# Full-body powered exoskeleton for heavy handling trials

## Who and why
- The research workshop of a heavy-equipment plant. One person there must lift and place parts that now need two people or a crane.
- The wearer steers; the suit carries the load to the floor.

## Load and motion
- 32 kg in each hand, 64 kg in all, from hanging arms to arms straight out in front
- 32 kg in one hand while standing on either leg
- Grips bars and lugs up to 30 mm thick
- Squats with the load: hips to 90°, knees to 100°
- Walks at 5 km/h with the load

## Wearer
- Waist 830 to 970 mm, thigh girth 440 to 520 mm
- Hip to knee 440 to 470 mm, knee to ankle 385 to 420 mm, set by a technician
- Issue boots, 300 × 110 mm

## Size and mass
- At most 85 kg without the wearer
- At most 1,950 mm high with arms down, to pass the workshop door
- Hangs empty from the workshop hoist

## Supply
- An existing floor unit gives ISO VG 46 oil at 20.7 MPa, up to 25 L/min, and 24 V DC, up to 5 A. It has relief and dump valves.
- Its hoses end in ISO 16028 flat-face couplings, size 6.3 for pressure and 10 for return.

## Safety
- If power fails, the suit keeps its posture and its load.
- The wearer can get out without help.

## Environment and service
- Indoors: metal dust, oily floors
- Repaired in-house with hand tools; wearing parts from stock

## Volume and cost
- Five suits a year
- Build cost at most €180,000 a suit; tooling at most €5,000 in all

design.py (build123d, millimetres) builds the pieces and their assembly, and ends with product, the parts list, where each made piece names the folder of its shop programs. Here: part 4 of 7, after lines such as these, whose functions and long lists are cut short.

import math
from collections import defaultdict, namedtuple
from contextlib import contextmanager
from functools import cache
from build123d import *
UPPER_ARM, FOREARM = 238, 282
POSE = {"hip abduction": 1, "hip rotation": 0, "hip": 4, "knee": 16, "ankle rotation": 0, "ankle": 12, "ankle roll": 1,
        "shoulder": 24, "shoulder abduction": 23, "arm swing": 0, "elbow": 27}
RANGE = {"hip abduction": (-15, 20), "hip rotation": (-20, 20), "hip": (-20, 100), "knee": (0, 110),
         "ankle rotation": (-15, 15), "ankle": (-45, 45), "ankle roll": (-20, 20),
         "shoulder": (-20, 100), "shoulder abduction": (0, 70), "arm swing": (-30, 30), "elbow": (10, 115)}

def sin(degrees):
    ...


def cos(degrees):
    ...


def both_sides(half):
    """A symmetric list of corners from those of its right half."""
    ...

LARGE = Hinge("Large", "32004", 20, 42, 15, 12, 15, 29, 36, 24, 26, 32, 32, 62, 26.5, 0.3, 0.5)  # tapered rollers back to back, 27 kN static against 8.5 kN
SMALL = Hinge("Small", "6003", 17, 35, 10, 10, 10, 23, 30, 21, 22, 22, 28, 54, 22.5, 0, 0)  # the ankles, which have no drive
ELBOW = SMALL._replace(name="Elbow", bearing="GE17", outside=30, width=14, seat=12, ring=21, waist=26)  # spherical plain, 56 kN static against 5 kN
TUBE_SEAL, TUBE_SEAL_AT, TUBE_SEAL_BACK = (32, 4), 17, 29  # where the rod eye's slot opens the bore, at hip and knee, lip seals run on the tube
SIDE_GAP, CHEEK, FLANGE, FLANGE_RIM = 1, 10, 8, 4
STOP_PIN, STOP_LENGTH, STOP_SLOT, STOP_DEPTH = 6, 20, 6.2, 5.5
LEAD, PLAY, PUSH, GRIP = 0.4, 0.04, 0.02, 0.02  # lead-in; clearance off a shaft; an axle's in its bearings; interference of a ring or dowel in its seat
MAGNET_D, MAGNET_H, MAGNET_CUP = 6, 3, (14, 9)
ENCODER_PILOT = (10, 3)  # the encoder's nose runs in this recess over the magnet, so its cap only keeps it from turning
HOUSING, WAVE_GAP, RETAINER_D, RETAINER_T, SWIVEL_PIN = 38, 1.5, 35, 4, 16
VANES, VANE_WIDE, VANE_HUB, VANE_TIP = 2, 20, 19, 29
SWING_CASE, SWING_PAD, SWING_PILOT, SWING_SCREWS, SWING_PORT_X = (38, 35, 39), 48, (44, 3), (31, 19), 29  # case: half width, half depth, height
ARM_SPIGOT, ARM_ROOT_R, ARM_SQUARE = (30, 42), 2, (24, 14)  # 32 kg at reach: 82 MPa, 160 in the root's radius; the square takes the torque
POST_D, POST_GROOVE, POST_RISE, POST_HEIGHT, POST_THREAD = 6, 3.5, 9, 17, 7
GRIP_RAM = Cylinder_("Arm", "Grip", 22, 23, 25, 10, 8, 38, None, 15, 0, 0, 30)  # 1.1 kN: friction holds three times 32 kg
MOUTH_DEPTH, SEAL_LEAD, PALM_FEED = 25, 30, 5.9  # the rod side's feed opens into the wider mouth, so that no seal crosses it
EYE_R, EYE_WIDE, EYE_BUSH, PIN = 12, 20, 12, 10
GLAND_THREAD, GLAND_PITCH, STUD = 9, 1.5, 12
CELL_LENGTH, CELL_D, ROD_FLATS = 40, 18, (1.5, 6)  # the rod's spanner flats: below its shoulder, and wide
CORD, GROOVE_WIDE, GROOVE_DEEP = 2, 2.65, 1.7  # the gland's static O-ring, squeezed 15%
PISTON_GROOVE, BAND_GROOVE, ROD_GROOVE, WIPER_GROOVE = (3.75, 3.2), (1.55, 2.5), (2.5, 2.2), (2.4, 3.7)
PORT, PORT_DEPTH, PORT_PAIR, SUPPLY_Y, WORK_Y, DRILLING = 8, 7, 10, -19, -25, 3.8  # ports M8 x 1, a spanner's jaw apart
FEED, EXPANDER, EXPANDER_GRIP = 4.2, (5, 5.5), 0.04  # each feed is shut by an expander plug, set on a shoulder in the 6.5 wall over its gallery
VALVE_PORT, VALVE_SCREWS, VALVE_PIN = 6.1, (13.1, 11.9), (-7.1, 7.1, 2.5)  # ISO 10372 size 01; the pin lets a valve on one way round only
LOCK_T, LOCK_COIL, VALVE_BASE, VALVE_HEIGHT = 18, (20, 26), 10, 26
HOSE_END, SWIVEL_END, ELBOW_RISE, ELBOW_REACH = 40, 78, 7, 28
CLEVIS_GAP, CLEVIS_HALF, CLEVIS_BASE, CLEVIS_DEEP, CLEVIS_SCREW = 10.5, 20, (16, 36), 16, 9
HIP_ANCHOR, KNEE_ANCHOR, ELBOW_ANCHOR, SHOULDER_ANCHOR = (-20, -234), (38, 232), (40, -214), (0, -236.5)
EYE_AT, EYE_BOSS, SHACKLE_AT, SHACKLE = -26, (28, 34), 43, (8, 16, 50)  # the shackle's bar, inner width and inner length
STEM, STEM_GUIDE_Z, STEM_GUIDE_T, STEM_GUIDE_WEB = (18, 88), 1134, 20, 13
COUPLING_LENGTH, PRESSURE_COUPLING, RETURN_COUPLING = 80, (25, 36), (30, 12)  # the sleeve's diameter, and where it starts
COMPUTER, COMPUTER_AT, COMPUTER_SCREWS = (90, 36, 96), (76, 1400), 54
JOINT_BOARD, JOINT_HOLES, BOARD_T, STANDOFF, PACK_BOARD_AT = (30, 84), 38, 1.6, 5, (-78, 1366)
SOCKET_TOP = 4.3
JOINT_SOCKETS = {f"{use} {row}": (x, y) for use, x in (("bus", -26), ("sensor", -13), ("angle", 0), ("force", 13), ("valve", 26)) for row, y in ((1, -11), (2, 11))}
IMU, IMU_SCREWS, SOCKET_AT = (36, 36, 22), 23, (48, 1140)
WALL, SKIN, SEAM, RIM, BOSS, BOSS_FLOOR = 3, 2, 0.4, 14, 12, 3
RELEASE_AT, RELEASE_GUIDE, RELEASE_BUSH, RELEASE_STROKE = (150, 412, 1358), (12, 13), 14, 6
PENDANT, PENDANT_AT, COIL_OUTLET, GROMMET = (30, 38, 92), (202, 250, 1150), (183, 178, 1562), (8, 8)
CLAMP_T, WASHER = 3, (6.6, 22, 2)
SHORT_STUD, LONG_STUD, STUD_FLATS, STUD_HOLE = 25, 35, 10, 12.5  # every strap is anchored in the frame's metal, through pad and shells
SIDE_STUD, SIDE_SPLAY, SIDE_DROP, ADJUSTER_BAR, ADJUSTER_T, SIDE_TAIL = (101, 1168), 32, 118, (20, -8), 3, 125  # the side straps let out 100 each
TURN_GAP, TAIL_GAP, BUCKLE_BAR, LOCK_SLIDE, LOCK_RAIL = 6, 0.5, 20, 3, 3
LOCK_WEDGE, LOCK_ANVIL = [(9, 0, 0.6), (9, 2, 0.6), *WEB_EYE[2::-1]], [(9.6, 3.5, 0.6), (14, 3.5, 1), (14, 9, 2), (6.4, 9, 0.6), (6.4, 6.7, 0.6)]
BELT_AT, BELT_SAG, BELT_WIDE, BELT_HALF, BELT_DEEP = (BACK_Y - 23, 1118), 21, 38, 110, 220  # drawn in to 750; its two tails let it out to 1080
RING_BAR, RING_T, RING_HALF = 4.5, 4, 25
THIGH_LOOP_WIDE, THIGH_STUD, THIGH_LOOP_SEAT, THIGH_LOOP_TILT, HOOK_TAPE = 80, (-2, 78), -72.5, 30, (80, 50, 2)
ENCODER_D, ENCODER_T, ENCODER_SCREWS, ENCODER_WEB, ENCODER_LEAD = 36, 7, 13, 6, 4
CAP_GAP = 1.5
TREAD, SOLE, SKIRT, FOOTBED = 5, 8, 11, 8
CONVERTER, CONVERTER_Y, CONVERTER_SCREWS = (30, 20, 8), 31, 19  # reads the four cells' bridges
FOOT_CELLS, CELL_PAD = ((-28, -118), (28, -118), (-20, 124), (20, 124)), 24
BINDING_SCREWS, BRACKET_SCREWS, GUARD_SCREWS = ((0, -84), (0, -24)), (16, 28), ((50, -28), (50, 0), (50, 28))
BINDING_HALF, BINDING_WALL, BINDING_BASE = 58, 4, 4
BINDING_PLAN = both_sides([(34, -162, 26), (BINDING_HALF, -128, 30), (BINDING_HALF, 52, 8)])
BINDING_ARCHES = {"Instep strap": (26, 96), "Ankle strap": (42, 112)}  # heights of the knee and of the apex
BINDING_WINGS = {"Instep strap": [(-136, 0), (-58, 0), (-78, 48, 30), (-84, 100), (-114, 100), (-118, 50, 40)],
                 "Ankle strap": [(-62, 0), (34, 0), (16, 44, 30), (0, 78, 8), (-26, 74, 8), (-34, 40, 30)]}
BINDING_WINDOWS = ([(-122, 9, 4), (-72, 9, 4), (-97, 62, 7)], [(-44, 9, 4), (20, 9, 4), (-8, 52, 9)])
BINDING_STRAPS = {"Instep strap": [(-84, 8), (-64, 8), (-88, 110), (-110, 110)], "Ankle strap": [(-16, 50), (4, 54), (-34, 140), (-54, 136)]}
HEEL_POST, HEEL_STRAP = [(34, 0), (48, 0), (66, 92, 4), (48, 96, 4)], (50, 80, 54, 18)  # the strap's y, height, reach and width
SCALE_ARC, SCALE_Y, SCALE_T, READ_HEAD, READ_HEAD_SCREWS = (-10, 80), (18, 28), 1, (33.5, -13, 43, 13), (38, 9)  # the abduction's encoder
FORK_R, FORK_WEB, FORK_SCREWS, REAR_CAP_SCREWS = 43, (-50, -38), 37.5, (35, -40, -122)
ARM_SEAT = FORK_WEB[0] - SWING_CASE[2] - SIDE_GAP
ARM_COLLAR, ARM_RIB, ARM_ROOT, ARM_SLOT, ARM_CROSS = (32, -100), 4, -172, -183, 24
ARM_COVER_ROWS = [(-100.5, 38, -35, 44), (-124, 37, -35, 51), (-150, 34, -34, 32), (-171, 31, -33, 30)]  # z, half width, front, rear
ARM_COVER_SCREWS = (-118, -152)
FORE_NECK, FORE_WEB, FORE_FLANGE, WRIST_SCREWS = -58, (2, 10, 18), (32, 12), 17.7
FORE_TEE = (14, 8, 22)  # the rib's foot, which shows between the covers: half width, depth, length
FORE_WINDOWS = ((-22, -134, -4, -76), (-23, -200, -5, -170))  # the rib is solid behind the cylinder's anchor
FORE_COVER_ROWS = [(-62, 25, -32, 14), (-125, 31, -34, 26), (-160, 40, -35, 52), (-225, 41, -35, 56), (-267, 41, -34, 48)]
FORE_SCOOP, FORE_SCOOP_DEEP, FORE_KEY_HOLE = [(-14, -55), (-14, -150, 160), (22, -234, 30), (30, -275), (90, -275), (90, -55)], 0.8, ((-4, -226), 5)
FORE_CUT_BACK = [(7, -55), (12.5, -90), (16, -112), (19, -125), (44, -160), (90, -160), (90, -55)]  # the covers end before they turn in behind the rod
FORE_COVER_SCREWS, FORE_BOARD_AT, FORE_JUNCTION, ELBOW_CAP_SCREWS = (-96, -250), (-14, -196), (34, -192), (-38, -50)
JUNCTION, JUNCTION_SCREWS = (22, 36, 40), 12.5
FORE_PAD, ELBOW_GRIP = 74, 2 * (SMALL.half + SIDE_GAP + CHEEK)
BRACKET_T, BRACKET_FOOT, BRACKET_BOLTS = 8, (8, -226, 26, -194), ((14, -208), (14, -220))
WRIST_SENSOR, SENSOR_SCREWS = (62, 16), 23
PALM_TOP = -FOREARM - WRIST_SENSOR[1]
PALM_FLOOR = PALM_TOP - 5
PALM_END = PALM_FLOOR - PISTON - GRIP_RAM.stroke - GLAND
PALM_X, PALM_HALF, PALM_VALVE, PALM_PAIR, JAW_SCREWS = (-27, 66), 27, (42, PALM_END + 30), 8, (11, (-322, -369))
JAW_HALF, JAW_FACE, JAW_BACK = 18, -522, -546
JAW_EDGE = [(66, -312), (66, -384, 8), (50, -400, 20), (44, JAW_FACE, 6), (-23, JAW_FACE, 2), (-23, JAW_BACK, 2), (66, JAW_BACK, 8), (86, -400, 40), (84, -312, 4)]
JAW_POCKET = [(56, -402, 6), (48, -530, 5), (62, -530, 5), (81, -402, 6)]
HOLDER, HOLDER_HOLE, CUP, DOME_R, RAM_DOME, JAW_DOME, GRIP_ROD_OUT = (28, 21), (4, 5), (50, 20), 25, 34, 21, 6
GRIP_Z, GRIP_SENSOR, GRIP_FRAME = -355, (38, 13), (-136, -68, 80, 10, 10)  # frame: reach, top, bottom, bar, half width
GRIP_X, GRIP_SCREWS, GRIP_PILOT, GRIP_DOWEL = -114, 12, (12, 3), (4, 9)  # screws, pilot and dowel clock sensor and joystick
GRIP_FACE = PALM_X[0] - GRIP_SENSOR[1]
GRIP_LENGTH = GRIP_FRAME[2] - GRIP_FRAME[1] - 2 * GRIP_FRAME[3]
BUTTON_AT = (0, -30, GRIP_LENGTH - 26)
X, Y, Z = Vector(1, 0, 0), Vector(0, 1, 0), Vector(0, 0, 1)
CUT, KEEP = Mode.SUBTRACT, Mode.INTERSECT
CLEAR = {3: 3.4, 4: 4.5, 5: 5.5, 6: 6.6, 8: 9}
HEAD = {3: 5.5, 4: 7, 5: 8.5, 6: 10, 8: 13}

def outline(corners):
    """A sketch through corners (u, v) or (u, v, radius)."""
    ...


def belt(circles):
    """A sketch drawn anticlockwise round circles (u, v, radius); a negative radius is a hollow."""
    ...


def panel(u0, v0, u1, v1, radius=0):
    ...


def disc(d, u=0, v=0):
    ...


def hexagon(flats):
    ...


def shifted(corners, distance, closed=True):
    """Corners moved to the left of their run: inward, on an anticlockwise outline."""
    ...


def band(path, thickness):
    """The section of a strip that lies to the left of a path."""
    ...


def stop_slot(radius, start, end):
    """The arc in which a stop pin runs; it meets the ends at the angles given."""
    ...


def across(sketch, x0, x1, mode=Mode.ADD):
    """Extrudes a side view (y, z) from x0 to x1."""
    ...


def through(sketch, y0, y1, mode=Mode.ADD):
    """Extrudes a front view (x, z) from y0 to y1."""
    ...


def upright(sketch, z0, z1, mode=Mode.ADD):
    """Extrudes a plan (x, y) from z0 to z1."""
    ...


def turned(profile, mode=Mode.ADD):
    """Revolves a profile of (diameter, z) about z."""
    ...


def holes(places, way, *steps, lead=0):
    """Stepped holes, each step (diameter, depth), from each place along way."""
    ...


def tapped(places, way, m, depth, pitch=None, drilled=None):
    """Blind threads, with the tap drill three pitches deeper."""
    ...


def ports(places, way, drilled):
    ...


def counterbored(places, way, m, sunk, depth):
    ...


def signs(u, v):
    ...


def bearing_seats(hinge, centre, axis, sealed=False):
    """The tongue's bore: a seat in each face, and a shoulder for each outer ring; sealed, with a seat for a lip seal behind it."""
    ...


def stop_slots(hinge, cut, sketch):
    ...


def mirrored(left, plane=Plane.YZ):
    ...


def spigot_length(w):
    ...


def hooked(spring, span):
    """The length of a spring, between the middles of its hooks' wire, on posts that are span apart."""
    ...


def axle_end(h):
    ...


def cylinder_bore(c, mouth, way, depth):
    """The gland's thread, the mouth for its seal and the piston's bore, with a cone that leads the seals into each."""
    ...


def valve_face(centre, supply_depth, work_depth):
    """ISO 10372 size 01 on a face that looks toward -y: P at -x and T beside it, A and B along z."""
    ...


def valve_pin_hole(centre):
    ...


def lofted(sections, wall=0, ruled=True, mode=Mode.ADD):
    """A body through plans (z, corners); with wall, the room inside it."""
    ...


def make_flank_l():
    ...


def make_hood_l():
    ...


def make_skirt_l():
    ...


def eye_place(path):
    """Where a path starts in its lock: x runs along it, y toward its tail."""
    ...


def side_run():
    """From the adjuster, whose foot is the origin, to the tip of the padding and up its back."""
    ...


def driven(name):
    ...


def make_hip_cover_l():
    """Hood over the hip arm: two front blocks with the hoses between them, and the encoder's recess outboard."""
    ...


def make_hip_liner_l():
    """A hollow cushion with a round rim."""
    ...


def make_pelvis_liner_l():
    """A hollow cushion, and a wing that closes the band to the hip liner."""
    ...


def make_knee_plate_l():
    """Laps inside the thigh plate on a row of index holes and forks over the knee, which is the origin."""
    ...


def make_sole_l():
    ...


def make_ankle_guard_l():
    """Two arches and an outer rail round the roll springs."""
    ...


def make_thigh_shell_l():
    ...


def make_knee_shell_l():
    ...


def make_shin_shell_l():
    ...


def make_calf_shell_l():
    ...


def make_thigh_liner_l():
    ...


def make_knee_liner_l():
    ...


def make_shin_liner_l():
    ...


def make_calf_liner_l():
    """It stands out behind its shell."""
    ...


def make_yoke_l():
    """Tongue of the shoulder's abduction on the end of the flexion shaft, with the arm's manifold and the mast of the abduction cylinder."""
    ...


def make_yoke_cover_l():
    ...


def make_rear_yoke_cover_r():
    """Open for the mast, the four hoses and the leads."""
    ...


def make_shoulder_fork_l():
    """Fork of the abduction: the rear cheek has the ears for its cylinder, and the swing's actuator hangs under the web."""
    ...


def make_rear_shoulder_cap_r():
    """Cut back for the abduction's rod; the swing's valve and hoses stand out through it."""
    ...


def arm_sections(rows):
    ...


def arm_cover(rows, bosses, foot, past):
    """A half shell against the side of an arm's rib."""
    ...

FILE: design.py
@cache
def make_arm_cover_l():
    cover = arm_cover(ARM_COVER_ROWS, [(0, z) for z in ARM_COVER_SCREWS], ARM_CROSS, 0.5)
    with BuildPart() as p:
        add(cover)
        through(outline([(0, -90), (0, -180), (40, -180), (40, ARM_ROOT + SEAM), (ARM_RIB + SEAM, ARM_ROOT + SEAM, 12),
                         (ARM_RIB + SEAM, ARM_COLLAR[1] - SEAM, 8), (40, ARM_COLLAR[1] - SEAM), (40, -90)]), -60, 60, CUT)
    return p.part


def wrist_screws():
    return signs(WRIST_SCREWS, WRIST_SCREWS)


def sensor_screws():
    return [(SENSOR_SCREWS * cos(a), SENSOR_SCREWS * sin(a)) for a in range(0, 360, 90)]


@cache
def make_forearm():
    """The elbow's tongue, a T rib with the cylinder's anchor under it, and the wrist flange."""
    (web0, web1, web), (r, t), (ay, az) = FORE_WEB, FORE_FLANGE, ELBOW_ANCHOR
    low, high = driven("elbow")
    foot, back = t - FOREARM, FORE_TEE[1] - r
    with BuildPart() as p:
        across(belt([(0, 0, SMALL.radius), (-24, FORE_NECK + 8, 8), (2, FORE_NECK + 8, 8)]), -SMALL.half, SMALL.half)
        across(panel(-r, t - FOREARM, web1, FORE_NECK + 8), -ARM_RIB, ARM_RIB)
        across(outline([(web0 - 10, t - FOREARM - 1), (web1, t - FOREARM - 1), (web1, FORE_NECK + 8), (web0 - 10, FORE_NECK + 8), (web0 - 10, FORE_NECK),
                        (web0, FORE_NECK, 6), (web0, t - FOREARM, 6), (web0 - 10, t - FOREARM)]), -web, web)
        upright(panel(-r, -r, r, r, 26), -FOREARM, t - FOREARM)
        across(outline([(-r, foot), (back - 2, foot), (back - 2, foot - 1), (back + 8, foot - 1), (back + 8, foot), (back, foot, 6), (back, foot + FORE_TEE[2]),
                        (-r, foot + FORE_TEE[2])]), -FORE_TEE[0], FORE_TEE[0])
        across(outline([(web1, az - EYE_R), (ay + EYE_R, az - EYE_R, EYE_R), (ay + EYE_R, az + EYE_R, EYE_R), (web1, az + EYE_R)]), -CLEVIS_HALF, CLEVIS_HALF)
        across(panel(web0, az - EYE_R, web1, az + EYE_R), -CLEVIS_HALF, CLEVIS_HALF)
        through(panel(-CLEVIS_GAP, az - 20, CLEVIS_GAP, az + 20), ay - EYE_R - 2, 70, CUT)
        through(panel(-CLEVIS_GAP, -70, CLEVIS_GAP, 40), web1, 70, CUT)
        through(panel(-CLEVIS_GAP, 8, CLEVIS_GAP, 40, 8), web1 - 3, 70, CUT)
        bearing_seats(ELBOW, (0, 0, 0), X)
        stop_slots(SMALL, across, stop_slot(SMALL.stop, 90 + low, 90 + high))
        holes([(CLEVIS_HALF, ay, az)], -X, (PIN, 2 * CLEVIS_HALF), lead=LEAD)
        for window in FORE_WINDOWS:
            across(panel(*window, 6), -ARM_RIB, ARM_RIB, CUT)
        tapped([(x, y, -FOREARM) for x, y in sensor_screws()], Z, 5, 8.5, drilled=t - 1)
        holes([(0, 0, -FOREARM)], Z, (12, 4), lead=LEAD)
        holes([(ARM_RIB, FORE_BOARD_AT[0], FORE_BOARD_AT[1] + s * JOINT_HOLES) for s in (-1, 1)], -X, (3, 2 * ARM_RIB))
        for s in (-1, 1):
            tapped([(s * web, (web0 + web1) / 2, z) for z in FORE_COVER_SCREWS], X * -s, 4, 9)
            tapped([(s * SMALL.half, 0, z) for z in ELBOW_CAP_SCREWS], X * -s, 4, 8.5)
            tapped([(s * CLEVIS_HALF, y, z) for y, z in BRACKET_BOLTS], X * -s, 5, 11.5)
    return p.part


def fore_junction_screws():
    return [(FORE_JUNCTION[0], FORE_JUNCTION[1] + s * JUNCTION_SCREWS) for s in (-1, 1)]


@cache
def make_junction_bracket_l():
    """Angled: a foot on the forearm's anchor, a slanting web, and the plate that holds the junction outboard."""
    (y0, z0, y1, z1), (y, z), reach = BRACKET_FOOT, FORE_JUNCTION, JUNCTION[2] / 2
    seat, back = CLEVIS_HALF + 10, FORE_PAD - BRACKET_T
    with BuildPart() as p:
        through(outline([(CLEVIS_HALF, z0), (seat, z0), (seat, z1 - 5, 5), (back, z + reach - 7, 5), (back, z - reach), (FORE_PAD, z - reach),
                         (FORE_PAD, z + reach, 2), (back, z + reach, 4), (seat, z1 + 2, 4), (CLEVIS_HALF, z1 + 2)]), y0, y + 6)
        across(panel(y1, z0 - 10, y + 20, z + reach), CLEVIS_HALF, seat + 4, CUT)
        across(panel(y0 - 10, z0 - 10, y1 - 4, z1 - 6, 6), back - 1, FORE_PAD, CUT)
        holes([(seat, u, v) for u, v in BRACKET_BOLTS], -X, (CLEAR[5], 10))
        holes([(FORE_PAD, u, v) for u, v in fore_junction_screws()[:1]], -X, (4, BRACKET_T))
        tapped([(FORE_PAD, u, v) for u, v in fore_junction_screws()[1:]], -X, 4, 9)
    return p.part


@cache
def make_inner_forearm_cover_r():
    """Its side is scooped behind a crease that sweeps back from elbow to wrist."""
    cover = arm_cover(FORE_COVER_ROWS, [(sum(FORE_WEB[:2]) / 2, z) for z in FORE_COVER_SCREWS], FORE_WEB[2], 0.5)
    with BuildPart() as scoop:
        across(outline(FORE_SCOOP), ARM_RIB, 60)
        lofted(arm_sections(FORE_COVER_ROWS), FORE_SCOOP_DEEP, mode=CUT)
    with BuildPart() as p:
        add(cover)
        add(scoop.part, mode=CUT)
        holes([(60, *FORE_KEY_HOLE[0])], -X, (FORE_KEY_HOLE[1], 30))
        upright(panel(-20, FORE_WEB[0] - 1, FORE_WEB[2], 90), -300, 0, CUT)
        upright(panel(-20, 16, 27, 90), -300, 0, CUT)
        across(outline(FORE_CUT_BACK), 0, 60, CUT)
        through(panel(0, -FOREARM, FORE_TEE[0] + SEAM, FORE_FLANGE[1] + FORE_TEE[2] + SEAM - FOREARM), -60, -10, CUT)
    return p.part


@cache
def make_forearm_cover_l():
    """Notched from behind for the junction's bracket, so it slides off forward."""
    cover, (y0, z0, _, z1) = make_inner_forearm_cover_r(), BRACKET_FOOT
    with BuildPart() as p:
        add(cover)
        across(panel(y0 - 1, z0 - 1, 90, z1 + 11, 4), 0, 60, CUT)
    return p.part

# ================================================================ gripper and hand grip
def jaw_screws():
    return [(s * JAW_SCREWS[0], z) for s in (-1, 1) for z in JAW_SCREWS[1]]


def palm_feeds():
    return PALM_FLOOR - 3, PALM_END + MOUTH_DEPTH - 3.2


def palm(s):
    """The gripper's cylinder and valve manifold in one block; all but the valve's pin hole is mirrored from side to side."""
    (x0, x1), (vx, vz) = PALM_X, PALM_VALVE
    with BuildPart() as p:
        through(panel(x0, PALM_END, x1, PALM_TOP, 3), -PALM_HALF, PALM_HALF)
        cylinder_bore(GRIP_RAM, (0, 0, PALM_END), Z, PALM_FLOOR - PALM_END)
        ports([(x1, 0, z) for z in palm_feeds()], -X, x1 - vx + 5)
        holes([(x1, 0, z) for z in palm_feeds()], -X, (PALM_FEED, x1 - GRIP_RAM.bore / 2 + 1.5))
        ports([(vx, 0, PALM_TOP)], -Z, PALM_TOP - vz - VALVE_PORT + 0.5)
        valve_face((vx, -PALM_HALF, vz), PALM_HALF + 10, PALM_HALF)
        ports([(vx + k * PALM_PAIR, PALM_HALF, vz) for k in (-1, 1)], -Y, PALM_HALF - 8)
        counterbored([(x, y, PALM_END) for x, y in wrist_screws()], Z, 6, PALM_TOP - PALM_END - 32, PALM_TOP - PALM_END)
        tapped([(x1, y, z) for y, z in jaw_screws()], -X, 6, 13)
        holes([(x0, 0, GRIP_Z)], X, (GRIP_PILOT[0], GRIP_PILOT[1] + 0.5), lead=LEAD)
        tapped([(x0, 0, GRIP_Z + k * GRIP_SCREWS) for k in (-1, 1)], X, 5, 10, drilled=12)
        if s < 0:
            mirror(about=Plane.YZ, mode=Mode.REPLACE)
        valve_pin_hole((s * vx, -PALM_HALF, vz))
    return p.part


@cache
def make_palm_l():
    return palm(1)


@cache
def make_jaw():
    with BuildPart() as p:
        through(outline(JAW_EDGE), -JAW_HALF, JAW_HALF)
        for s in (-1, 1):
            through(outline(JAW_POCKET), s * 3, s * JAW_HALF, CUT)
        counterbored([(90, y, z) for y, z in jaw_screws()], -X, 6, 90 - PALM_X[1] - 9, 90 - PALM_X[1])
        counterbored([(0, 0, JAW_BACK)], Z, 8, 5, JAW_FACE - JAW_BACK)
    return p.part


def pad_profile(size):
    d, h = size
    return [(0, 0), (d - 2, 0), (d, 1), (d, h - 1), (d - 2, h), (0, h)]


@cache
def make_pad_holder():
    with BuildPart() as p:
        turned(pad_profile(HOLDER))
        holes([(0, 0, 0)], Z, (8, HOLDER[1]))
        holes([(0, HOLDER[0] / 2, HOLDER[1] / 2)], -Y, HOLDER_HOLE)  # for a hook spanner
    return p.part


@cache
def make_pad_cup():
    with BuildPart() as p:
        turned(pad_profile(CUP))
        holes([(0, 0, 0)], Z, (8, CUP[1]))
    return p.part


@cache
def make_grip_frame():
    """C frame from the grip's force sensor, whose face is x = 0, round the wearer's hand."""
    reach, top, bottom, bar, half = GRIP_FRAME
    tip, x = reach - GRIP_FACE, GRIP_X - GRIP_FACE
    with BuildPart() as p:
        upright(outline([(0, top, 4), (0, bottom, 4), (x - 14, bottom, 4), (x - 14, bottom - bar, 4), (-bar, bottom - bar, 6),
                         (-bar, top + bar, 6), (tip, top + bar, 4), (tip, top, 4)]), -half, half)
        holes([(0, s * GRIP_SCREWS, 0) for s in (-1, 1)], -X, (CLEAR[5], bar))
        for y, way in ((top, Y), (bottom, -Y)):
            counterbored([(x, y, 0)], way, 6, 5, bar)
        holes([(x + GRIP_DOWEL[1], bottom, 0)], -Y, (GRIP_DOWEL[0] - GRIP, bar))
    return p.part


# ================================================================ the mirrored pieces
@cache
def make_knee_plate_r():
    return mirrored(make_knee_plate_l())


@cache
def make_sole_r():
    return mirrored(make_sole_l())


@cache
def make_palm_r():
    return palm(-1)


@cache
def make_flank_r():
    return mirrored(make_flank_l())


@cache
def make_hip_cover_r():
    return mirrored(make_hip_cover_l())


@cache
def make_thigh_shell_r():
    return mirrored(make_thigh_shell_l())


@cache
def make_knee_shell_r():
    return mirrored(make_knee_shell_l())


@cache
def make_shin_shell_r():
    return mirrored(make_shin_shell_l())


@cache
def make_calf_shell_r():
    return mirrored(make_calf_shell_l())


@cache
def make_ankle_guard_r():
    return mirrored(make_ankle_guard_l())


@cache
def make_yoke_cover_r():
    return mirrored(make_yoke_cover_l())


@cache
def make_rear_shoulder_cap():
    return mirrored(make_rear_shoulder_cap_r())


@cache
def make_rear_yoke_cover_l():
    return mirrored(make_rear_yoke_cover_r())


@cache
def make_yoke_r():
    return mirrored(make_yoke_l())


@cache
def make_shoulder_fork_r():
    return mirrored(make_shoulder_fork_l())


@cache
def make_arm_cover_r():
    return mirrored(make_arm_cover_l())


@cache
def make_forearm_cover_r():
    return mirrored(make_forearm_cover_l())


@cache
def make_inner_forearm_cover_l():
    return mirrored(make_inner_forearm_cover_r())


@cache
def make_junction_bracket_r():
    return mirrored(make_junction_bracket_l())


@cache
def make_hood_r():
    return mirrored(make_hood_l())


@cache
def make_skirt_r():
    return mirrored(make_skirt_l())


@cache
def make_pelvis_liner_r():
    return mirrored(make_pelvis_liner_l())


@cache
def make_hip_liner_r():
    return mirrored(make_hip_liner_l())


@cache
def make_thigh_liner_r():
    return mirrored(make_thigh_liner_l())


@cache
def make_knee_liner_r():
    return mirrored(make_knee_liner_l())


@cache
def make_shin_liner_r():
    return mirrored(make_shin_liner_l())


@cache
def make_calf_liner_r():
    return mirrored(make_calf_liner_l())


# ================================================================ bought parts
@cache
def make_screw(m, length):
    """ISO 4762"""
    with BuildPart() as p:
        turned([(0, -length), (m - 0.8, -length), (m, 0.4 - length), (m, 0), (HEAD[m], 0), (HEAD[m], 0.9 * m), (0.9 * HEAD[m], m), (0, m)])
        upright(hexagon({3: 2.5, 4: 3, 5: 4, 6: 5, 8: 6}[m]), 0.45 * m, m, CUT)
    return p.part


@cache
def make_countersunk(m, length):
    """ISO 10642"""
    with BuildPart() as p:
        turned([(0, -length), (m - 0.8, -length), (m, 0.4 - length), (m, -0.62 * m), (2.24 * m, 0), (0, 0)])
        upright(hexagon(m * 2 / 3), -0.42 * m, 0, CUT)
    return p.part


@cache
def make_button_screw(m, length):
    """ISO 7380"""
    with BuildPart() as p:
        turned([(0, -length), (m - 0.8, -length), (m, 0.4 - length), (m, 0), (1.75 * m, 0), (1.75 * m, 0.2 * m), (0.8 * m, 0.55 * m), (0, 0.55 * m)])
        upright(hexagon(m * 2 / 3), 0.2 * m, m, CUT)
    return p.part


@cache
def make_tapping_screw(d, length):
    with BuildPart() as p:
        turned([(0, -length), (0.2 * d, -length), (d, 0.8 * d - length), (d, 0), (1.9 * d, 0), (1.9 * d, 0.48 * d), (1.3 * d, 0.83 * d), (0, 0.83 * d)])
    return p.part


@cache
def make_dowel(d, length):
    """ISO 8734; also the encoders' magnets and the grip's button."""
    with BuildPart() as p:
        turned([(0, 0), (0.85 * d, 0), (d, 0.08 * d), (d, length - 0.08 * d), (0.85 * d, length), (0, length)])
    return p.part


@cache
def make_ring(bore, outside, width):
    """Bearing rings, plain bushes and washers."""
    with BuildPart() as p:
        turned([(bore, 0), (outside, 0), (outside, width), (bore, width)])
    return p.part


@cache
def make_nilos_ring(h):
    """Type AV: clamped on the inner ring's face, which is z = 0; its rim runs on the outer ring's."""
    rim, drop, t = h.outside - 1.5, h.seat - h.cup, h.shield
    with BuildPart() as p:
        turned([(h.bore, 0), (rim - 2 - 2 * t, 0), (rim - 2 * t, -drop), (rim, -drop), (rim - 2, t), (h.bore, t)])
    return p.part


@cache
def make_flanged_bush(w):
    with BuildPart() as p:
        turned([(w.spigot, w.rim, w.root), (w.spigot, w.rim - w.length), (w.bush, w.rim - w.length), (w.bush, 0), (w.flange, 0), (w.flange, w.rim)])
    return p.part


@cache
def make_clip(groove, t):
    """DIN 6799; it opens toward -x."""
    with BuildPart() as p:
        upright(disc(2 * groove), 0, t)
        upright(disc(groove), 0, t, CUT)
        upright(panel(-groove - 1, -0.425 * groove, 0, 0.425 * groove), 0, t, CUT)
    return p.part


@cache
def make_o_ring(bore):
    with BuildPart() as p:
        Torus((bore + CORD) / 2, CORD / 2)
    return p.part


@cache
def make_seal(inside, groove):
    """A PTFE ring and the rubber ring that presses it, as one section before it is squeezed"""
    depth, width = groove
    low, high, half, r = inside - 0.13 * depth, inside + 2.13 * depth, 0.38 * width, 0.3 * min(groove)
    with BuildPart() as p:
        turned([(low, -half, r), (high, -half, r), (high, half, r), (low, half, r)])
    return p.part


@cache
def make_guide_band(bore):
    depth, width = BAND_GROOVE
    with BuildPart() as p:
        turned([(bore - 2 * depth, 0.1 - width / 2), (bore - PLAY, 0.1 - width / 2), (bore - PLAY, width / 2 - 0.1), (bore - 2 * depth, width / 2 - 0.1)])
    return p.part


@cache
def make_swing_case():
    """Case of the vane actuator: its flange is z = 0, and its rear pad has the valve's face (ISO 10372 size 01) between two ports."""
    (w, d, h), (pilot, rise), (u, v, pin) = SWING_CASE, SWING_PILOT, VALVE_PIN
    with BuildPart() as p:
        upright(outline(both_sides([(w, -d, 14), (w, SWING_PAD, 2)])), -h, 0)
        across(outline([(SWING_PAD - 8, -h), (SWING_PAD, -h), (SWING_PAD, 3 - h)]), -w, w, CUT)
        upright(disc(pilot - PLAY), 0, rise)
        holes([(0, 0, rise)], -Z, (2 * VANE_HUB + PLAY, h + rise))
        holes([(x, y, 0) for x, y in signs(*SWING_SCREWS)], -Z, (6, 13))
        holes([(s * SWING_SCREWS[0], 0, 0) for s in (-1, 1)], -Z, (STOP_PIN + 0.1, 9))
        holes(swing_ports(), -Y, (PORT, PORT_DEPTH))
        holes(swing_valve_screws(), -Y, (4, 9))
        holes([swing_valve() + Vector(-u, 0, v)], -Y, (pin, 3))
    return p.part


def swing_valve():
    return Vector(0, SWING_PAD, 1 - SWING_CASE[2] / 2)


def swing_ports():
    """Pressure, then return."""
    return [swing_valve() + X * (s * SWING_PORT_X) for s in (1, -1)]


def swing_valve_screws():
    return [swing_valve() + Vector(u, 0, v) for u, v in signs(*VALVE_SCREWS)]


@cache
def make_swing_rotor():
    """Its hollow shaft, round below and square above; vanes, seals, bearings and encoder are inside the case."""
    bottom, (d, length), (flats, deep) = ARM_SEAT - FORK_WEB[0], ARM_SPIGOT, ARM_SQUARE
    top, hub, step = bottom + length + 2, 2 * VANE_HUB, bottom + length - deep + 0.5
    with BuildPart() as p:
        turned([(d, bottom, ARM_ROOT_R + 0.5), (hub + 8, bottom), (hub + 8, -SWING_CASE[2] - PLAY), (hub, -SWING_CASE[2] - PLAY), (hub, SWING_PILOT[1] + PLAY),
                (hub + 4, SWING_PILOT[1] + PLAY), (hub + 4, top), (0, top), (0, step), (d, step)])
        upright(panel(-flats / 2, -flats / 2, flats / 2, flats / 2) & disc(d + 0.4), step, top, CUT)
    return p.part


@cache
def make_read_head():
    with BuildPart() as p:
        through(panel(*READ_HEAD, 1), SCALE_Y[0] - 1, LARGE.half + SIDE_GAP)
        holes(read_head_screws(), -Y, (3, 8))
    return p.part


def read_head_screws():
    return [Vector(READ_HEAD_SCREWS[0], LARGE.half + SIDE_GAP, s * READ_HEAD_SCREWS[1]) for s in (-1, 1)]


@cache
def make_scale_tape():
    """As it lies on the yoke's tongue, from the x axis on."""
    with BuildPart() as p:
        revolve(Plane.XZ * panel(LARGE.radius, 0, LARGE.radius + SCALE_T, SCALE_Y[1] - SCALE_Y[0]), Axis.Z, SCALE_ARC[1] - SCALE_ARC[0])
    return p.part


@cache
def make_release_guide():
    """Panel bush M6 of a Bowden pull; its shoulder is z = 0."""
    d, length = RELEASE_GUIDE
    with BuildPart() as p:
        turned([(0, -RELEASE_BUSH), (6, -RELEASE_BUSH), (6, 0), (d, 0), (d, length), (4.1, length), (4.1, 4 + RELEASE_STROKE), (7, 4 + RELEASE_STROKE), (7, 2), (0, 2)])
    return p.part


@cache
def make_release_knob():
    neck = RELEASE_GUIDE[1] + 0.5
    with BuildPart() as p:
        turned([(0, 2), (6.8, 2), (6.8, 4), (4, 4), (4, neck), (10, neck), (10, neck + 7, 2), (25, neck + 10, 1), (25, neck + 15, 2), (0, neck + 15)])
    return p.part


@cache
def make_spring_post():
    with BuildPart() as p:
        turned([(0, -POST_THREAD), (5, -POST_THREAD), (5, 0), (POST_D, 0), (POST_D, POST_RISE - 1.2), (POST_GROOVE, POST_RISE - 1.2),
                (POST_GROOVE, POST_RISE + 1.2), (POST_D, POST_RISE + 1.2), (POST_D, POST_HEIGHT), (0, POST_HEIGHT)])
        upright(hexagon(7), 0, 1.5)
    return p.part


@cache
def make_rod_eye(stud, pin, radius):
    """Rod end with a spherical bearing and a strain-gauged shank; its eye is the origin."""
    with BuildPart() as p:
        upright(disc(CELL_D), -CELL_LENGTH, -pin / 2 - 2)
        across(disc(2 * radius), -EYE_WIDE / 2, EYE_WIDE / 2)
        holes([(EYE_WIDE / 2, 0, 0)], -X, (pin, EYE_WIDE))
        holes([(0, 0, -CELL_LENGTH)], Z, (stud, STUD + 3))
    return p.part


def valve_plate(thickness):
    upright(panel(-18, -17, 18, 17, 3), 0, thickness)
    holes([(x, y, 0) for x, y in signs(*VALVE_SCREWS)], Z, (CLEAR[4], thickness))


@cache
def make_lock_valve():
    """Sandwich plate with two pilot-operated seats; the pilot's coil and the release knob stand toward +y."""
    (d, length), (u, v, pin) = LOCK_COIL, VALVE_PIN
    with BuildPart() as p:
        valve_plate(LOCK_T)
        holes([(VALVE_PORT * cos(a), VALVE_PORT * sin(a), 0) for a in range(0, 360, 90)], Z, (DRILLING, LOCK_T))
        through(disc(d - 6, 0, d / 2), 17, 19)
        through(disc(d, 0, d / 2 + 1), 19, 17 + length)
        through(disc(9, 0, d / 2 + 1), 17 + length, 22 + length)
        upright(disc(pin - 0.1, u, v), -2, 0)
    return p.part


@cache
def make_servo_valve():
    with BuildPart() as p:
        valve_plate(VALVE_BASE)
        upright(panel(-9, -17, 9, 17, 5), VALVE_BASE, VALVE_HEIGHT)
        fillet(p.faces().sort_by(Axis.Z)[-1].edges(), 2)
    return p.part


@cache
def make_hose_end(length):
    """Adapter M8 x 1, union nut and crimped ferrule; the long one has a swivel between them."""
    with BuildPart() as p:
        turned([(4, -6), (PORT, -6), (PORT, 0), (10, 0), (10, length - 22), (11, length - 21), (11, length - 1), (10, length), (4, length)])
        for z0, z1 in ((0, 5), (7, 16), (20, 44), (48, 54)):
            if z1 < length - 22:
                upright(hexagon(12) - disc(9), z0, z1)
    return p.part


@cache
def make_hose_elbow():
    """Banjo on an M8 x 1 hollow screw; the hose leaves toward +x."""
    with BuildPart() as p:
        turned([(0, -6), (PORT, -6), (PORT, 0), (13, 0), (13, 11), (11, 13), (0, 13)])
        across(disc(9, 0, ELBOW_RISE), 0, ELBOW_REACH)
        across(Pos(0, ELBOW_RISE) * hexagon(10), 8, 14)
    return p.part


@cache
def make_plug(m):
    with BuildPart() as p:
        upright(disc(m), -0.75 * m, 0)
        upright(hexagon(m / 2), -m / 2, 0, CUT)
    return p.part


@cache
def make_expander():
    """Sleeve and ball in one, as set"""
    d, length = EXPANDER
    with BuildPart() as p:
        turned([(0, -length), (d - 0.6, -length), (d + EXPANDER_GRIP, 0.3 - length), (d + EXPANDER_GRIP, 0), (d - 1.4, 0), (d - 1.4, -1.2), (0, -0.4)])
    return p.part


@cache
def make_coupling_stem():
    """Extension from M12 x 1.5 to M16 x 1.5."""
    d, length = STEM
    with BuildPart() as p:
        turned([(7, -10), (12, -10), (12, 0), (d, 0), (d, length), (7, length)])
        upright(hexagon(22), length - 16, length)
        holes([(0, 0, length)], -Z, (16, 13), (7, 17))
    return p.part


@cache
def make_coupling(sleeve, sleeve_at):
    """Both halves of a flat-face coupling, as mated."""
    body = sleeve - 5
    with BuildPart() as p:
        turned([(7, -10), (16, -10), (16, 0), (body, 0), (body, sleeve_at), (sleeve, sleeve_at), (sleeve, sleeve_at + 28), (body, sleeve_at + 30),
                (body, COUPLING_LENGTH), (7, COUPLING_LENGTH)])
        upright(hexagon(body + 2) - disc(12), 0, 8)
    return p.part


@cache
def make_lifting_eye():
    """DIN 580 M10"""
    with BuildPart() as p:
        turned([(0, -17), (10, -17), (10, 0), (25, 0), (25, 5), (14, 9), (0, 9)])
        with Locations(Plane.XZ.offset(0).location * Pos(0, 22.5, 0)):
            Torus(17.5, 5)
    return p.part


@cache
def make_shackle():
    """Long D shackle with its pin, as it stands on the hoist's chain; the origin is the middle of its bow."""
    d, wide, long = SHACKLE
    r, pin = (wide + d) / 2, long - (wide - d) / 2
    with BuildPart() as p:
        revolve(disc(d, r), Axis.Y, 180)
        for s in (-1, 1):
            upright(disc(d, s * r), 0, pin)
            across(disc(2 * d, 0, pin), s * (r - d / 2 - 0.5), s * (r + d / 2 + 0.5))
        across(disc(d - 0.4, 0, pin), -r - d, r + d)
    return p.part


@cache
def make_encoder():
    with BuildPart() as p:
        pilot, nose = ENCODER_PILOT[0] - 2 * PLAY, 0.5 - ENCODER_WEB - CAP_GAP - ENCODER_PILOT[1]
        turned([(0, nose), (pilot - 1, nose), (pilot, nose + 0.5), (pilot, -ENCODER_WEB), (12, -ENCODER_WEB), (12, 0),
                (ENCODER_D, 0), (ENCODER_D, ENCODER_T - 1), (ENCODER_D - 2, ENCODER_T), (0, ENCODER_T)])
        holes([(s * ENCODER_SCREWS, 0, ENCODER_T) for s in (-1, 1)], -Z, (6.2, ENCODER_T - 3), (3.2, ENCODER_T))
    return p.part


@cache
def make_wrist_sensor():
    d, t = WRIST_SENSOR
    with BuildPart() as p:
        turned([(0, 3), (12 - PLAY, 3), (12 - PLAY, 0), (d, 0), (d, -7), (d - 3, -7), (d - 3, -9), (d, -9), (d, -t), (0, -t)])
        holes([(x, y, -t) for x, y in wrist_screws()], Z, (6, t - 4))
        for way in [Vector(cos(a), sin(a), 0) for a in range(15, 360, 30)]:
            holes([way * (d / 2) - Z * 3.5], -way, (4, 1.5))
        counterbored([(x, y, -t) for x, y in sensor_screws()], Z, 5, 7, t)
    return p.part


@cache
def make_grip_sensor():
    (d, t), (pilot, h) = GRIP_SENSOR, GRIP_PILOT
    with BuildPart() as p:
        turned([(0, -h), (pilot - PLAY, -h), (pilot - PLAY, 0), (d, 0), (d, t), (0, t)])
        holes([(s * GRIP_SCREWS, 0, t) for s in (-1, 1)], -Z, (5, 9))
        counterbored([(0, s * GRIP_SCREWS, t) for s in (-1, 1)], -Z, 5, 5.5, t)
    return p.part


@cache
def make_joystick():
    """Hand grip; its head looks toward -y."""
    with BuildPart() as p:
        turned([(0, 0), (27, 0), (24, 8, 20), (31, 50, 80), (26, GRIP_LENGTH - 40, 20), (30, GRIP_LENGTH - 30), (22, GRIP_LENGTH), (0, GRIP_LENGTH)])
        through(panel(-16, GRIP_LENGTH - 42, 16, GRIP_LENGTH - 6, 11), BUTTON_AT[1], 14)
        across(disc(20, 2, GRIP_LENGTH - 22), -27, 27)
        holes([(0, 0, 0)], Z, (6, 12))
        holes([(s * GRIP_DOWEL[1], 0, 0) for s in (-1, 1)], Z, (GRIP_DOWEL[0] + 0.1, 7))
        holes([(0, 0, GRIP_LENGTH)], -Z, (6, 12))
    return p.part


@cache
def make_dome(height):
    """Urethane bumper on an M8 stud."""
    with BuildPart() as p:
        with Locations((0, 0, height - DOME_R)):
            Sphere(DOME_R)
        upright(disc(3 * DOME_R), -2 * DOME_R, 0, CUT)
        upright(disc(8), -8, 0)
    return p.part


@cache
def make_foot_cell():
    with BuildPart() as p:
        turned([(0, 0.5 - SOLE), (6, 0.5 - SOLE), (6, 0), (CELL_PAD, 0), (CELL_PAD, SKIRT - 2), (12, SKIRT - 2), (12, SKIRT), (0, SKIRT)])
        holes([(0, 0, SKIRT)], -Z, (6, 8))
    return p.part


@cache
def make_converter():
    w, d, h = CONVERTER
    with BuildPart() as p:
        upright(panel(-w / 2, -d / 2, w / 2, d / 2, 2), 0, h)
        upright(panel(-CONVERTER_SCREWS - 4, -4, CONVERTER_SCREWS + 4, 4, 3), 0, 2)
        holes([(s * CONVERTER_SCREWS, 0, 0) for s in (-1, 1)], Z, (CLEAR[3], 2))
    return p.part


@cache
def make_standoff():
    with BuildPart() as p:
        upright(hexagon(5.5), 0, STANDOFF)
        upright(disc(3), -5, 0)
        holes([(0, 0, STANDOFF)], -Z, (3, STANDOFF - 0.8))
    return p.part


def flanged_case(size, screws):
    w, h, t = size
    upright(panel(-w / 2, -h / 2, w / 2, h / 2, 3), 0, t)
    upright(panel(-8, -screws - 6, 8, screws + 6, 3), 0, 3)
    holes([(0, s * screws, 0) for s in (-1, 1)], Z, (CLEAR[4], 3))


@cache
def make_computer():
    w, t, h = COMPUTER
    with BuildPart() as p:
        flanged_case((w, h, t), COMPUTER_SCREWS)
        for x in range(-36, 37, 9):
            upright(panel(x - 2.5, -h, x + 2.5, h), t - 8, t, CUT)
    return p.part


@cache
def make_imu():
    with BuildPart() as p:
        flanged_case(IMU, IMU_SCREWS)
    return p.part


@cache
def make_tether_socket():
    with BuildPart() as p:
        turned([(0, -6), (8, -6), (8, 0), (20, 0), (20, 26), (0, 26)])
        through(disc(18, 0, 16), 0, 34)
    return p.part


@cache
def make_grommet():
    d, length = GROMMET
    with BuildPart() as p:
        turned([(3.2, -length), (d + 0.1, -length), (d + 0.1, 0), (d + 4, 0), (d + 4, 2), (6, 5), (3.2, 5)])
    return p.part


@cache
def make_pendant():
    """Stop switch, with the reset button in its side; its lead enters at the origin."""
    w, d, h = PENDANT
    with BuildPart() as p:
        upright(panel(-w / 2, -d / 2, w / 2, d / 2, 5), -h, 0)
        fillet(p.faces().sort_by(Axis.Z)[-1].edges(), 3)
        upright(disc(22), -h - 8, -h)
        across(disc(12, 0, -h / 3), w / 2, w / 2 + 2)
    return p.part


@cache
def make_strap_ring(length, round_end):
    """A D ring or a square ring; the bar under its keeper is the x axis."""
    with BuildPart() as p:
        edge = [(-RING_HALF, RING_BAR / 2, 6), (-RING_HALF, RING_BAR / 2 - length, round_end), (RING_HALF, RING_BAR / 2 - length, round_end), (RING_HALF, RING_BAR / 2, 6)]
        upright(outline(edge), 0, RING_T)
        upright(outline(shifted(edge, RING_BAR)), 0, RING_T, CUT)
        fillet(p.edges().filter_by(Plane.XY), 1.4)
    return p.part


@cache
def lock_frame():
    """Two slotted rails, and the fixed bar between them."""
    half = BELT_WIDE / 2 + 0.5
    with BuildPart() as p:
        for k in (-1, 1):
            upright(panel(-8, -3, 15, TURN_GAP + 3.5, 3) - panel(-LOCK_SLIDE, 0, LOCK_WEDGE[0][0] + 1, TURN_GAP), k * half, k * (half + LOCK_RAIL))
        upright(outline(LOCK_ANVIL), -half, half)
    return p.part


@cache
def make_lock_wedge():
    half = BELT_WIDE / 2 + 0.5 + LOCK_RAIL
    with BuildPart() as p:
        upright(outline(LOCK_WEDGE), -half, half)
    return p.part


def buckle_lock(s):
    return Plane((s * BUCKLE_BAR, TURN_GAP / 2), x_dir=X * s, z_dir=Z * -s).location


@cache
def make_buckle():
    """Waisted socket of a side-release buckle; the webbing runs along x."""
    frame, half = buckle_lock(-1) * lock_frame(), BELT_WIDE / 2 + 0.5 + LOCK_RAIL
    with BuildPart() as p:
        across(panel(-6, -half, 6, half, 2), -14, 8)
        add(frame)
        for k in (-1, 1):
            through(panel(-10, k * (half - 8), 14, k * (half + 8), 6), -7, 7, CUT)
        through(panel(-8, -6, 3, 6, 3), -7, -4.5, CUT)
    return p.part


@cache
def make_buckle_tongue():
    """Its two prongs lie in the socket's sides."""
    frame, half = buckle_lock(1) * lock_frame(), BELT_WIDE / 2 + 0.5 + LOCK_RAIL
    with BuildPart() as p:
        across(panel(-5, -half, 5, half, 2), 8, 14)
        add(frame)
        for k in (-1, 1):
            through(panel(-7, k * (half - 7.5), 11, k * (half - 1.5), 2.5), -3.5, 3.5)
    return p.part


@cache
def make_adjuster():
    """A lock on a stirrup, in the plane of its strap; its foot's hole is the origin."""
    half, at = BELT_WIDE / 2 + 0.5, eye_place(side_run())
    frame, root = at * lock_frame(), (at * Pos(-9, TURN_GAP / 2)).position
    with BuildPart() as p:
        upright(panel(0, -8, ADJUSTER_T, 8), -half, half)
        for k in (-1, 1):
            upright(belt([(2, 6, 2), (2, -6, 2), (root.X, root.Y, 5.5)]), k * half, k * (half + LOCK_RAIL))
        add(frame)
        holes([(0, 0, 0)], X, (CLEAR[6], ADJUSTER_T))
    return p.part


@cache
def make_hook_tape():
    length, width, t = HOOK_TAPE
    with BuildPart() as p:
        upright(panel(0, -width / 2, length, width / 2), 0, t)
    return p.part


@cache
def make_stud(length):
    """Hexagon spacer M6, male and female."""
    with BuildPart() as p:
        upright(hexagon(STUD_FLATS), 0, length)
        upright(disc(6), -12, 0)
        holes([(0, 0, length)], -Z, (6, 14))
    return p.part


@cache
def make_nut():
    """ISO 4032 M6"""
    with BuildPart() as p:
        upright(hexagon(10) - disc(6), 0, 5.2)
    return p.part


def arch(name):
    knee, apex = BINDING_ARCHES[name]
    return [(BINDING_HALF, 0), (BINDING_HALF, knee, 60), (0, apex, 12), (-BINDING_HALF, knee, 60), (-BINDING_HALF, 0)]


def on_arch(name, edge, thickness):
    with BuildPart() as p:
        through(band(arch(name), thickness), -170, 70)
        across(outline(edge), -70, 70, KEEP)
    return p.part


@cache
def make_binding():
    """Moulded frame of a ratchet binding: a base, two pairs of open wings, the front ones meeting over the toes, and the heel's uprights."""
    wings = [on_arch(name, edge, BINDING_WALL) for name, edge in BINDING_WINGS.items()]
    with BuildPart() as p:
        upright(outline(BINDING_PLAN), 0, BINDING_BASE)
        add(wings)
        for s in (-1, 1):
            across(outline(HEEL_POST), s * (BINDING_HALF - BINDING_WALL), s * BINDING_HALF)
        for window in BINDING_WINDOWS:
            across(outline(window), -BINDING_HALF, BINDING_HALF, CUT)
        holes([(x, y, BINDING_BASE) for x, y in BINDING_SCREWS], -Z, (CLEAR[5], BINDING_BASE), lead=2.9)
    return p.part


@cache
def make_binding_strap(name):
    return on_arch(name, BINDING_STRAPS[name], -3)


@cache
def make_heel_strap():
    y, z, reach, wide = HEEL_STRAP
    with BuildPart() as p:
        upright(band(both_sides([(BINDING_HALF, y), (BINDING_HALF, y + reach, 40)]), -3), z - wide / 2, z + wide / 2)
    return p.part


@cache
def make_ratchet():
    """A pawl's drum, and the lever that rises from it."""
    with BuildPart() as p:
        through(panel(-13, 0, 13, 3), -9, 9)
        through(belt([(6, 6, 5), (-15, 10, 1.5)]), -7, 7)
    return p.part


# ================================================================ putting it together
places, bodies, order = defaultdict(list), defaultdict(list, back=[]), [[]]
joins, joints, stops, loops, springs, drives, tools, rams, ends = [], [], [], [], [], [], [], {}, {}
SIDES = {1: "left", -1: "right"}
WORLD = Location()


def point(frame, *p):
    return (frame * Pos(*p)).position


def heading(frame, way):
    return (frame * Pos(way)).position - frame.position


def spot(frame, p, z=Z, x=None):
    return frame * Plane(p, x_dir=x, z_dir=z).location


def place(piece, body, at):
    places[piece].append(at)
    bodies[body].append(name := f"{piece}-{len(places[piece])}")
    return name


def step(names, way, travel):
    order[-1].append({"put": names, "from": way, "travel": travel})


def put(piece, body, *ats, way=Z, travel=40, **held):
    """Copies that come in together, from `way` in their own frame; held names a join and its partner."""
    names = [place(piece, body, at) for at in ats]
    step(names, heading(ats[0], way), travel)
    joins.extend([name, other, how] for name in names for how, other in held.items())
    return names[0]


def in_place(how):
    """What was put last is wound or threaded where it sits."""
    order[-1][-1] = {"put": order[-1][-1]["put"], "in_place": how}


def screws(m, length, body, frame, points, way, kind="Screw", travel=None):
    put(f"{kind} M{m}x{length}", body, *[spot(frame, p, way) for p in points], travel=travel or length + 12)


def tapping(d, length, body, frame, points, way):
    put(f"Tapping screw {d}x{length}", body, *[spot(frame, p, way) for p in points], travel=length + 6)


def strap_screws(length, body, frame, points, way):
    """Screws on large washers, which keep their heads from pulling through the webbing."""
    put("Strap washer", body, *[spot(frame, p, way) for p in points], travel=8)
    screws(6, length, body, frame, [Vector(p) + way * WASHER[2] for p in points], way)


@contextmanager
def group(name, frame, way, travel):
    """What is put inside is built aside, and comes in as one."""
    order.append([])
    yield
    steps = order.pop()
    order[-1].append({"group": name, "steps": steps})
    step(["@" + name], heading(frame, way), travel)


def handed(piece, s):
    return piece + (" L" if s > 0 else " R")


def about(s):
    """Turns a piece that is the same fore and aft to face the other side."""
    return Rot(0, 0, 90 - 90 * s)


def hinge(s, name, on, moves, frame, axis, stop=None, **words):
    low, high = (limit - POSE[name] for limit in RANGE[name])
    if f"{SIDES[s]} {name}" in rams:
        words["holds_by"] = rams[f"{SIDES[s]} {name}"]
    if name.startswith("ankle"):
        words["after"] = {f"{SIDES[s]} hip": 45, f"{SIDES[s]} knee": 60}  # with the foot off the ground
    joints.append({"name": f"{SIDES[s]} {name}", "type": "hinge", "on": on, "moves": moves, "at": frame.position,
                   "axis": heading(frame, axis), "range": [low, high], **words})
    stops.extend({"joint": f"{SIDES[s]} {name}", "at": limit, "between": stop} for limit in (low, high) if stop)


def bearing(h, seat, outer_body, inner_body, at):
    """at lies on the outer face of the inner ring."""
    outer, inner = place(f"Outer ring {h.bearing}", outer_body, at * Pos(0, 0, -h.seat)), place(f"Inner ring {h.bearing}", inner_body, at * Pos(0, 0, -h.width))
    step([outer, inner], heading(at, Z), h.width + 20)
    joins.append([outer, seat, "press"])
    return inner


def bearings(h, tongue, tongue_body, fork_body, at, sealed=False):
    """A pair with the tube between them; tapered rollers get their shims, and a Nilos ring outside each."""
    sides, face = (at * Rot(180, 0, 0), at), h.half - h.shield
    for side in sides * sealed:
        put("Tube seal", tongue_body, side * Pos(0, 0, h.half - TUBE_SEAL_AT - TUBE_SEAL[1]), travel=30, press=tongue)
    bearing(h, tongue, tongue_body, fork_body, sides[0] * Pos(0, 0, face))
    put(f"{h.name} tube", fork_body, at, travel=2 * h.half + 10)
    if h.shims:
        put(f"Shim pack {h.bore}", fork_body, at * Pos(0, 0, face - h.width - h.shims), travel=24)
    bearing(h, tongue, tongue_body, fork_body, at * Pos(0, 0, face))
    for side in sides * bool(h.shield):
        put(f"Nilos ring {h.bearing}", fork_body, side * Pos(0, 0, face), travel=10)

def axle(h, body, at, cheek, magnet=False):
    """Closes a hinge; at has z toward the axle's head and x toward the stop pin."""
    top = axle_end(h)
    shaft = put(f"{h.name} axle", body, at, travel=2 * top)
    pin = put("Dowel 6x20", body, at * Pos(h.stop, 0, top - FLANGE + FLANGE_RIM - STOP_LENGTH), press=cheek)
    put("Small axle cap" if h is SMALL else "Large axle cap", body, at * Rot(180, 0, 0) * Pos(0, 0, h.half), travel=24)
    screws(8, 16, body, at, [(0, 0, FLANGE - top)], -Z)
    if magnet:
        put("Magnet", body, at * Pos(0, 0, top - ENCODER_PILOT[1] - MAGNET_H), travel=10, glue=shaft)
    return pin


def wave_spring(w, body, seat):
    """It lies under the spigot's end, whose frame is returned with it."""
    end = seat * Pos(0, 0, spigot_length(w))
    return put(w.wave, body, end * Pos(0, 0, -WAVE_GAP), travel=8), end


def swivel_bushes(w, housing, body, seat):
    put(w.bushes, body, seat * Pos(0, 0, w.rim) * Rot(180, 0, 0), travel=24, press=housing)
    return put(w.bushes, body, seat * Pos(0, 0, w.rim + HOUSING), travel=24, press=housing)


def swivel_pin(w, piece, body, seat, way):
    return put("Dowel 6x16", body, seat * Pos(way * w.stop + Z * (w.rim + STOP_DEPTH - 0.5 - SWIVEL_PIN)), press=piece)


def post(body, frame, foot, way):
    put("Spring post", body, spot(frame, foot, way), travel=10)
    return body, point(frame, Vector(foot) + way * POST_RISE), heading(frame, way)


def spring(piece, size, a, b, way, travel=30):
    """Its hooks lie in the grooves of posts a and b."""
    along = (b[1] - a[1]).normalized()
    start, end = a[1] - along * (hooked(size, 0) / 2), b[1] + along * (hooked(size, 0) / 2)
    name = place(piece, a[0], Plane(start, x_dir=a[2].cross(along), z_dir=along).location)
    step([name], way, travel)
    springs.append({"copy": name, "from": [a[0], start], "to": [b[0], end]})


def mark(name, body, at, p=(0, 0, 0), way=Z):
    """Where a hose or lead ends, and the way it leaves."""
    ends[name] = (body, point(at, *p), heading(at, way))


def hose_end(name, body, at):
    put("Hose end", body, at, travel=12)
    mark(name, body, at, (0, 0, HOSE_END))


def hose_swivel(name, body, at):
    put("Hose swivel", body, at, travel=12)
    mark(name, body, at, (0, 0, SWIVEL_END))


def hose_elbow(name, body, at):
    put("Hose elbow", body, at, travel=10)
    mark(name, body, at, (ELBOW_REACH, 0, ELBOW_RISE), X)


def encoder(name, body, frame, out, face, lead_way=Y):
    """An encoder over the axle that ends at `face` along out."""
    at = spot(frame, out * (face + CAP_GAP + ENCODER_WEB), out, Z)
    put("Encoder", body, at, travel=20)
    tapping(2.9, 9.5, body, at, [(x, 0, 3) for x in (-ENCODER_SCREWS, ENCODER_SCREWS)], Z)
    mark(name + " encoder", body, frame, out * (face + CAP_GAP + ENCODER_WEB + ENCODER_LEAD) + lead_way * (ENCODER_D / 2), lead_way)


def board(piece, name, body, at, posts, sockets):
    put("Standoff", body, *[at * Pos(x, y, 0) for x, y in posts], travel=10)
    put(piece, body, at * Pos(0, 0, STANDOFF), travel=20)
    screws(3, 5, body, at, [(x, y, STANDOFF + BOARD_T) for x, y in posts], Z)
    for socket, (x, y) in sockets.items():
        mark(f"{name} {socket}", body, at, (x, y, STANDOFF + BOARD_T + SOCKET_TOP))


def joint_board(name, body, at):
    board("Joint board", name, body, at, [(-JOINT_HOLES, 0), (JOINT_HOLES, 0)], JOINT_SOCKETS)


def valves(name, body, at, lead_way=-Y, pieces=("Lock valve", "Servo valve")):
    """Pressure is at -x of their frame, on either side of the machine."""
    step([place(pieces[0], body, at), place(pieces[1], body, at * Pos(0, 0, LOCK_T))], heading(at, Z), 40)
    screws(4, 35, body, at, [(x, y, LOCK_T + VALVE_BASE) for x, y in signs(*VALVE_SCREWS)], Z)
    mark(name + " valve", body, at, lead_way * 17 + Z * (LOCK_T + 18), lead_way)
    mark(name + " release", body, at, (0, 22 + LOCK_COIL[1], LOCK_COIL[0] / 2 + 1), Y)
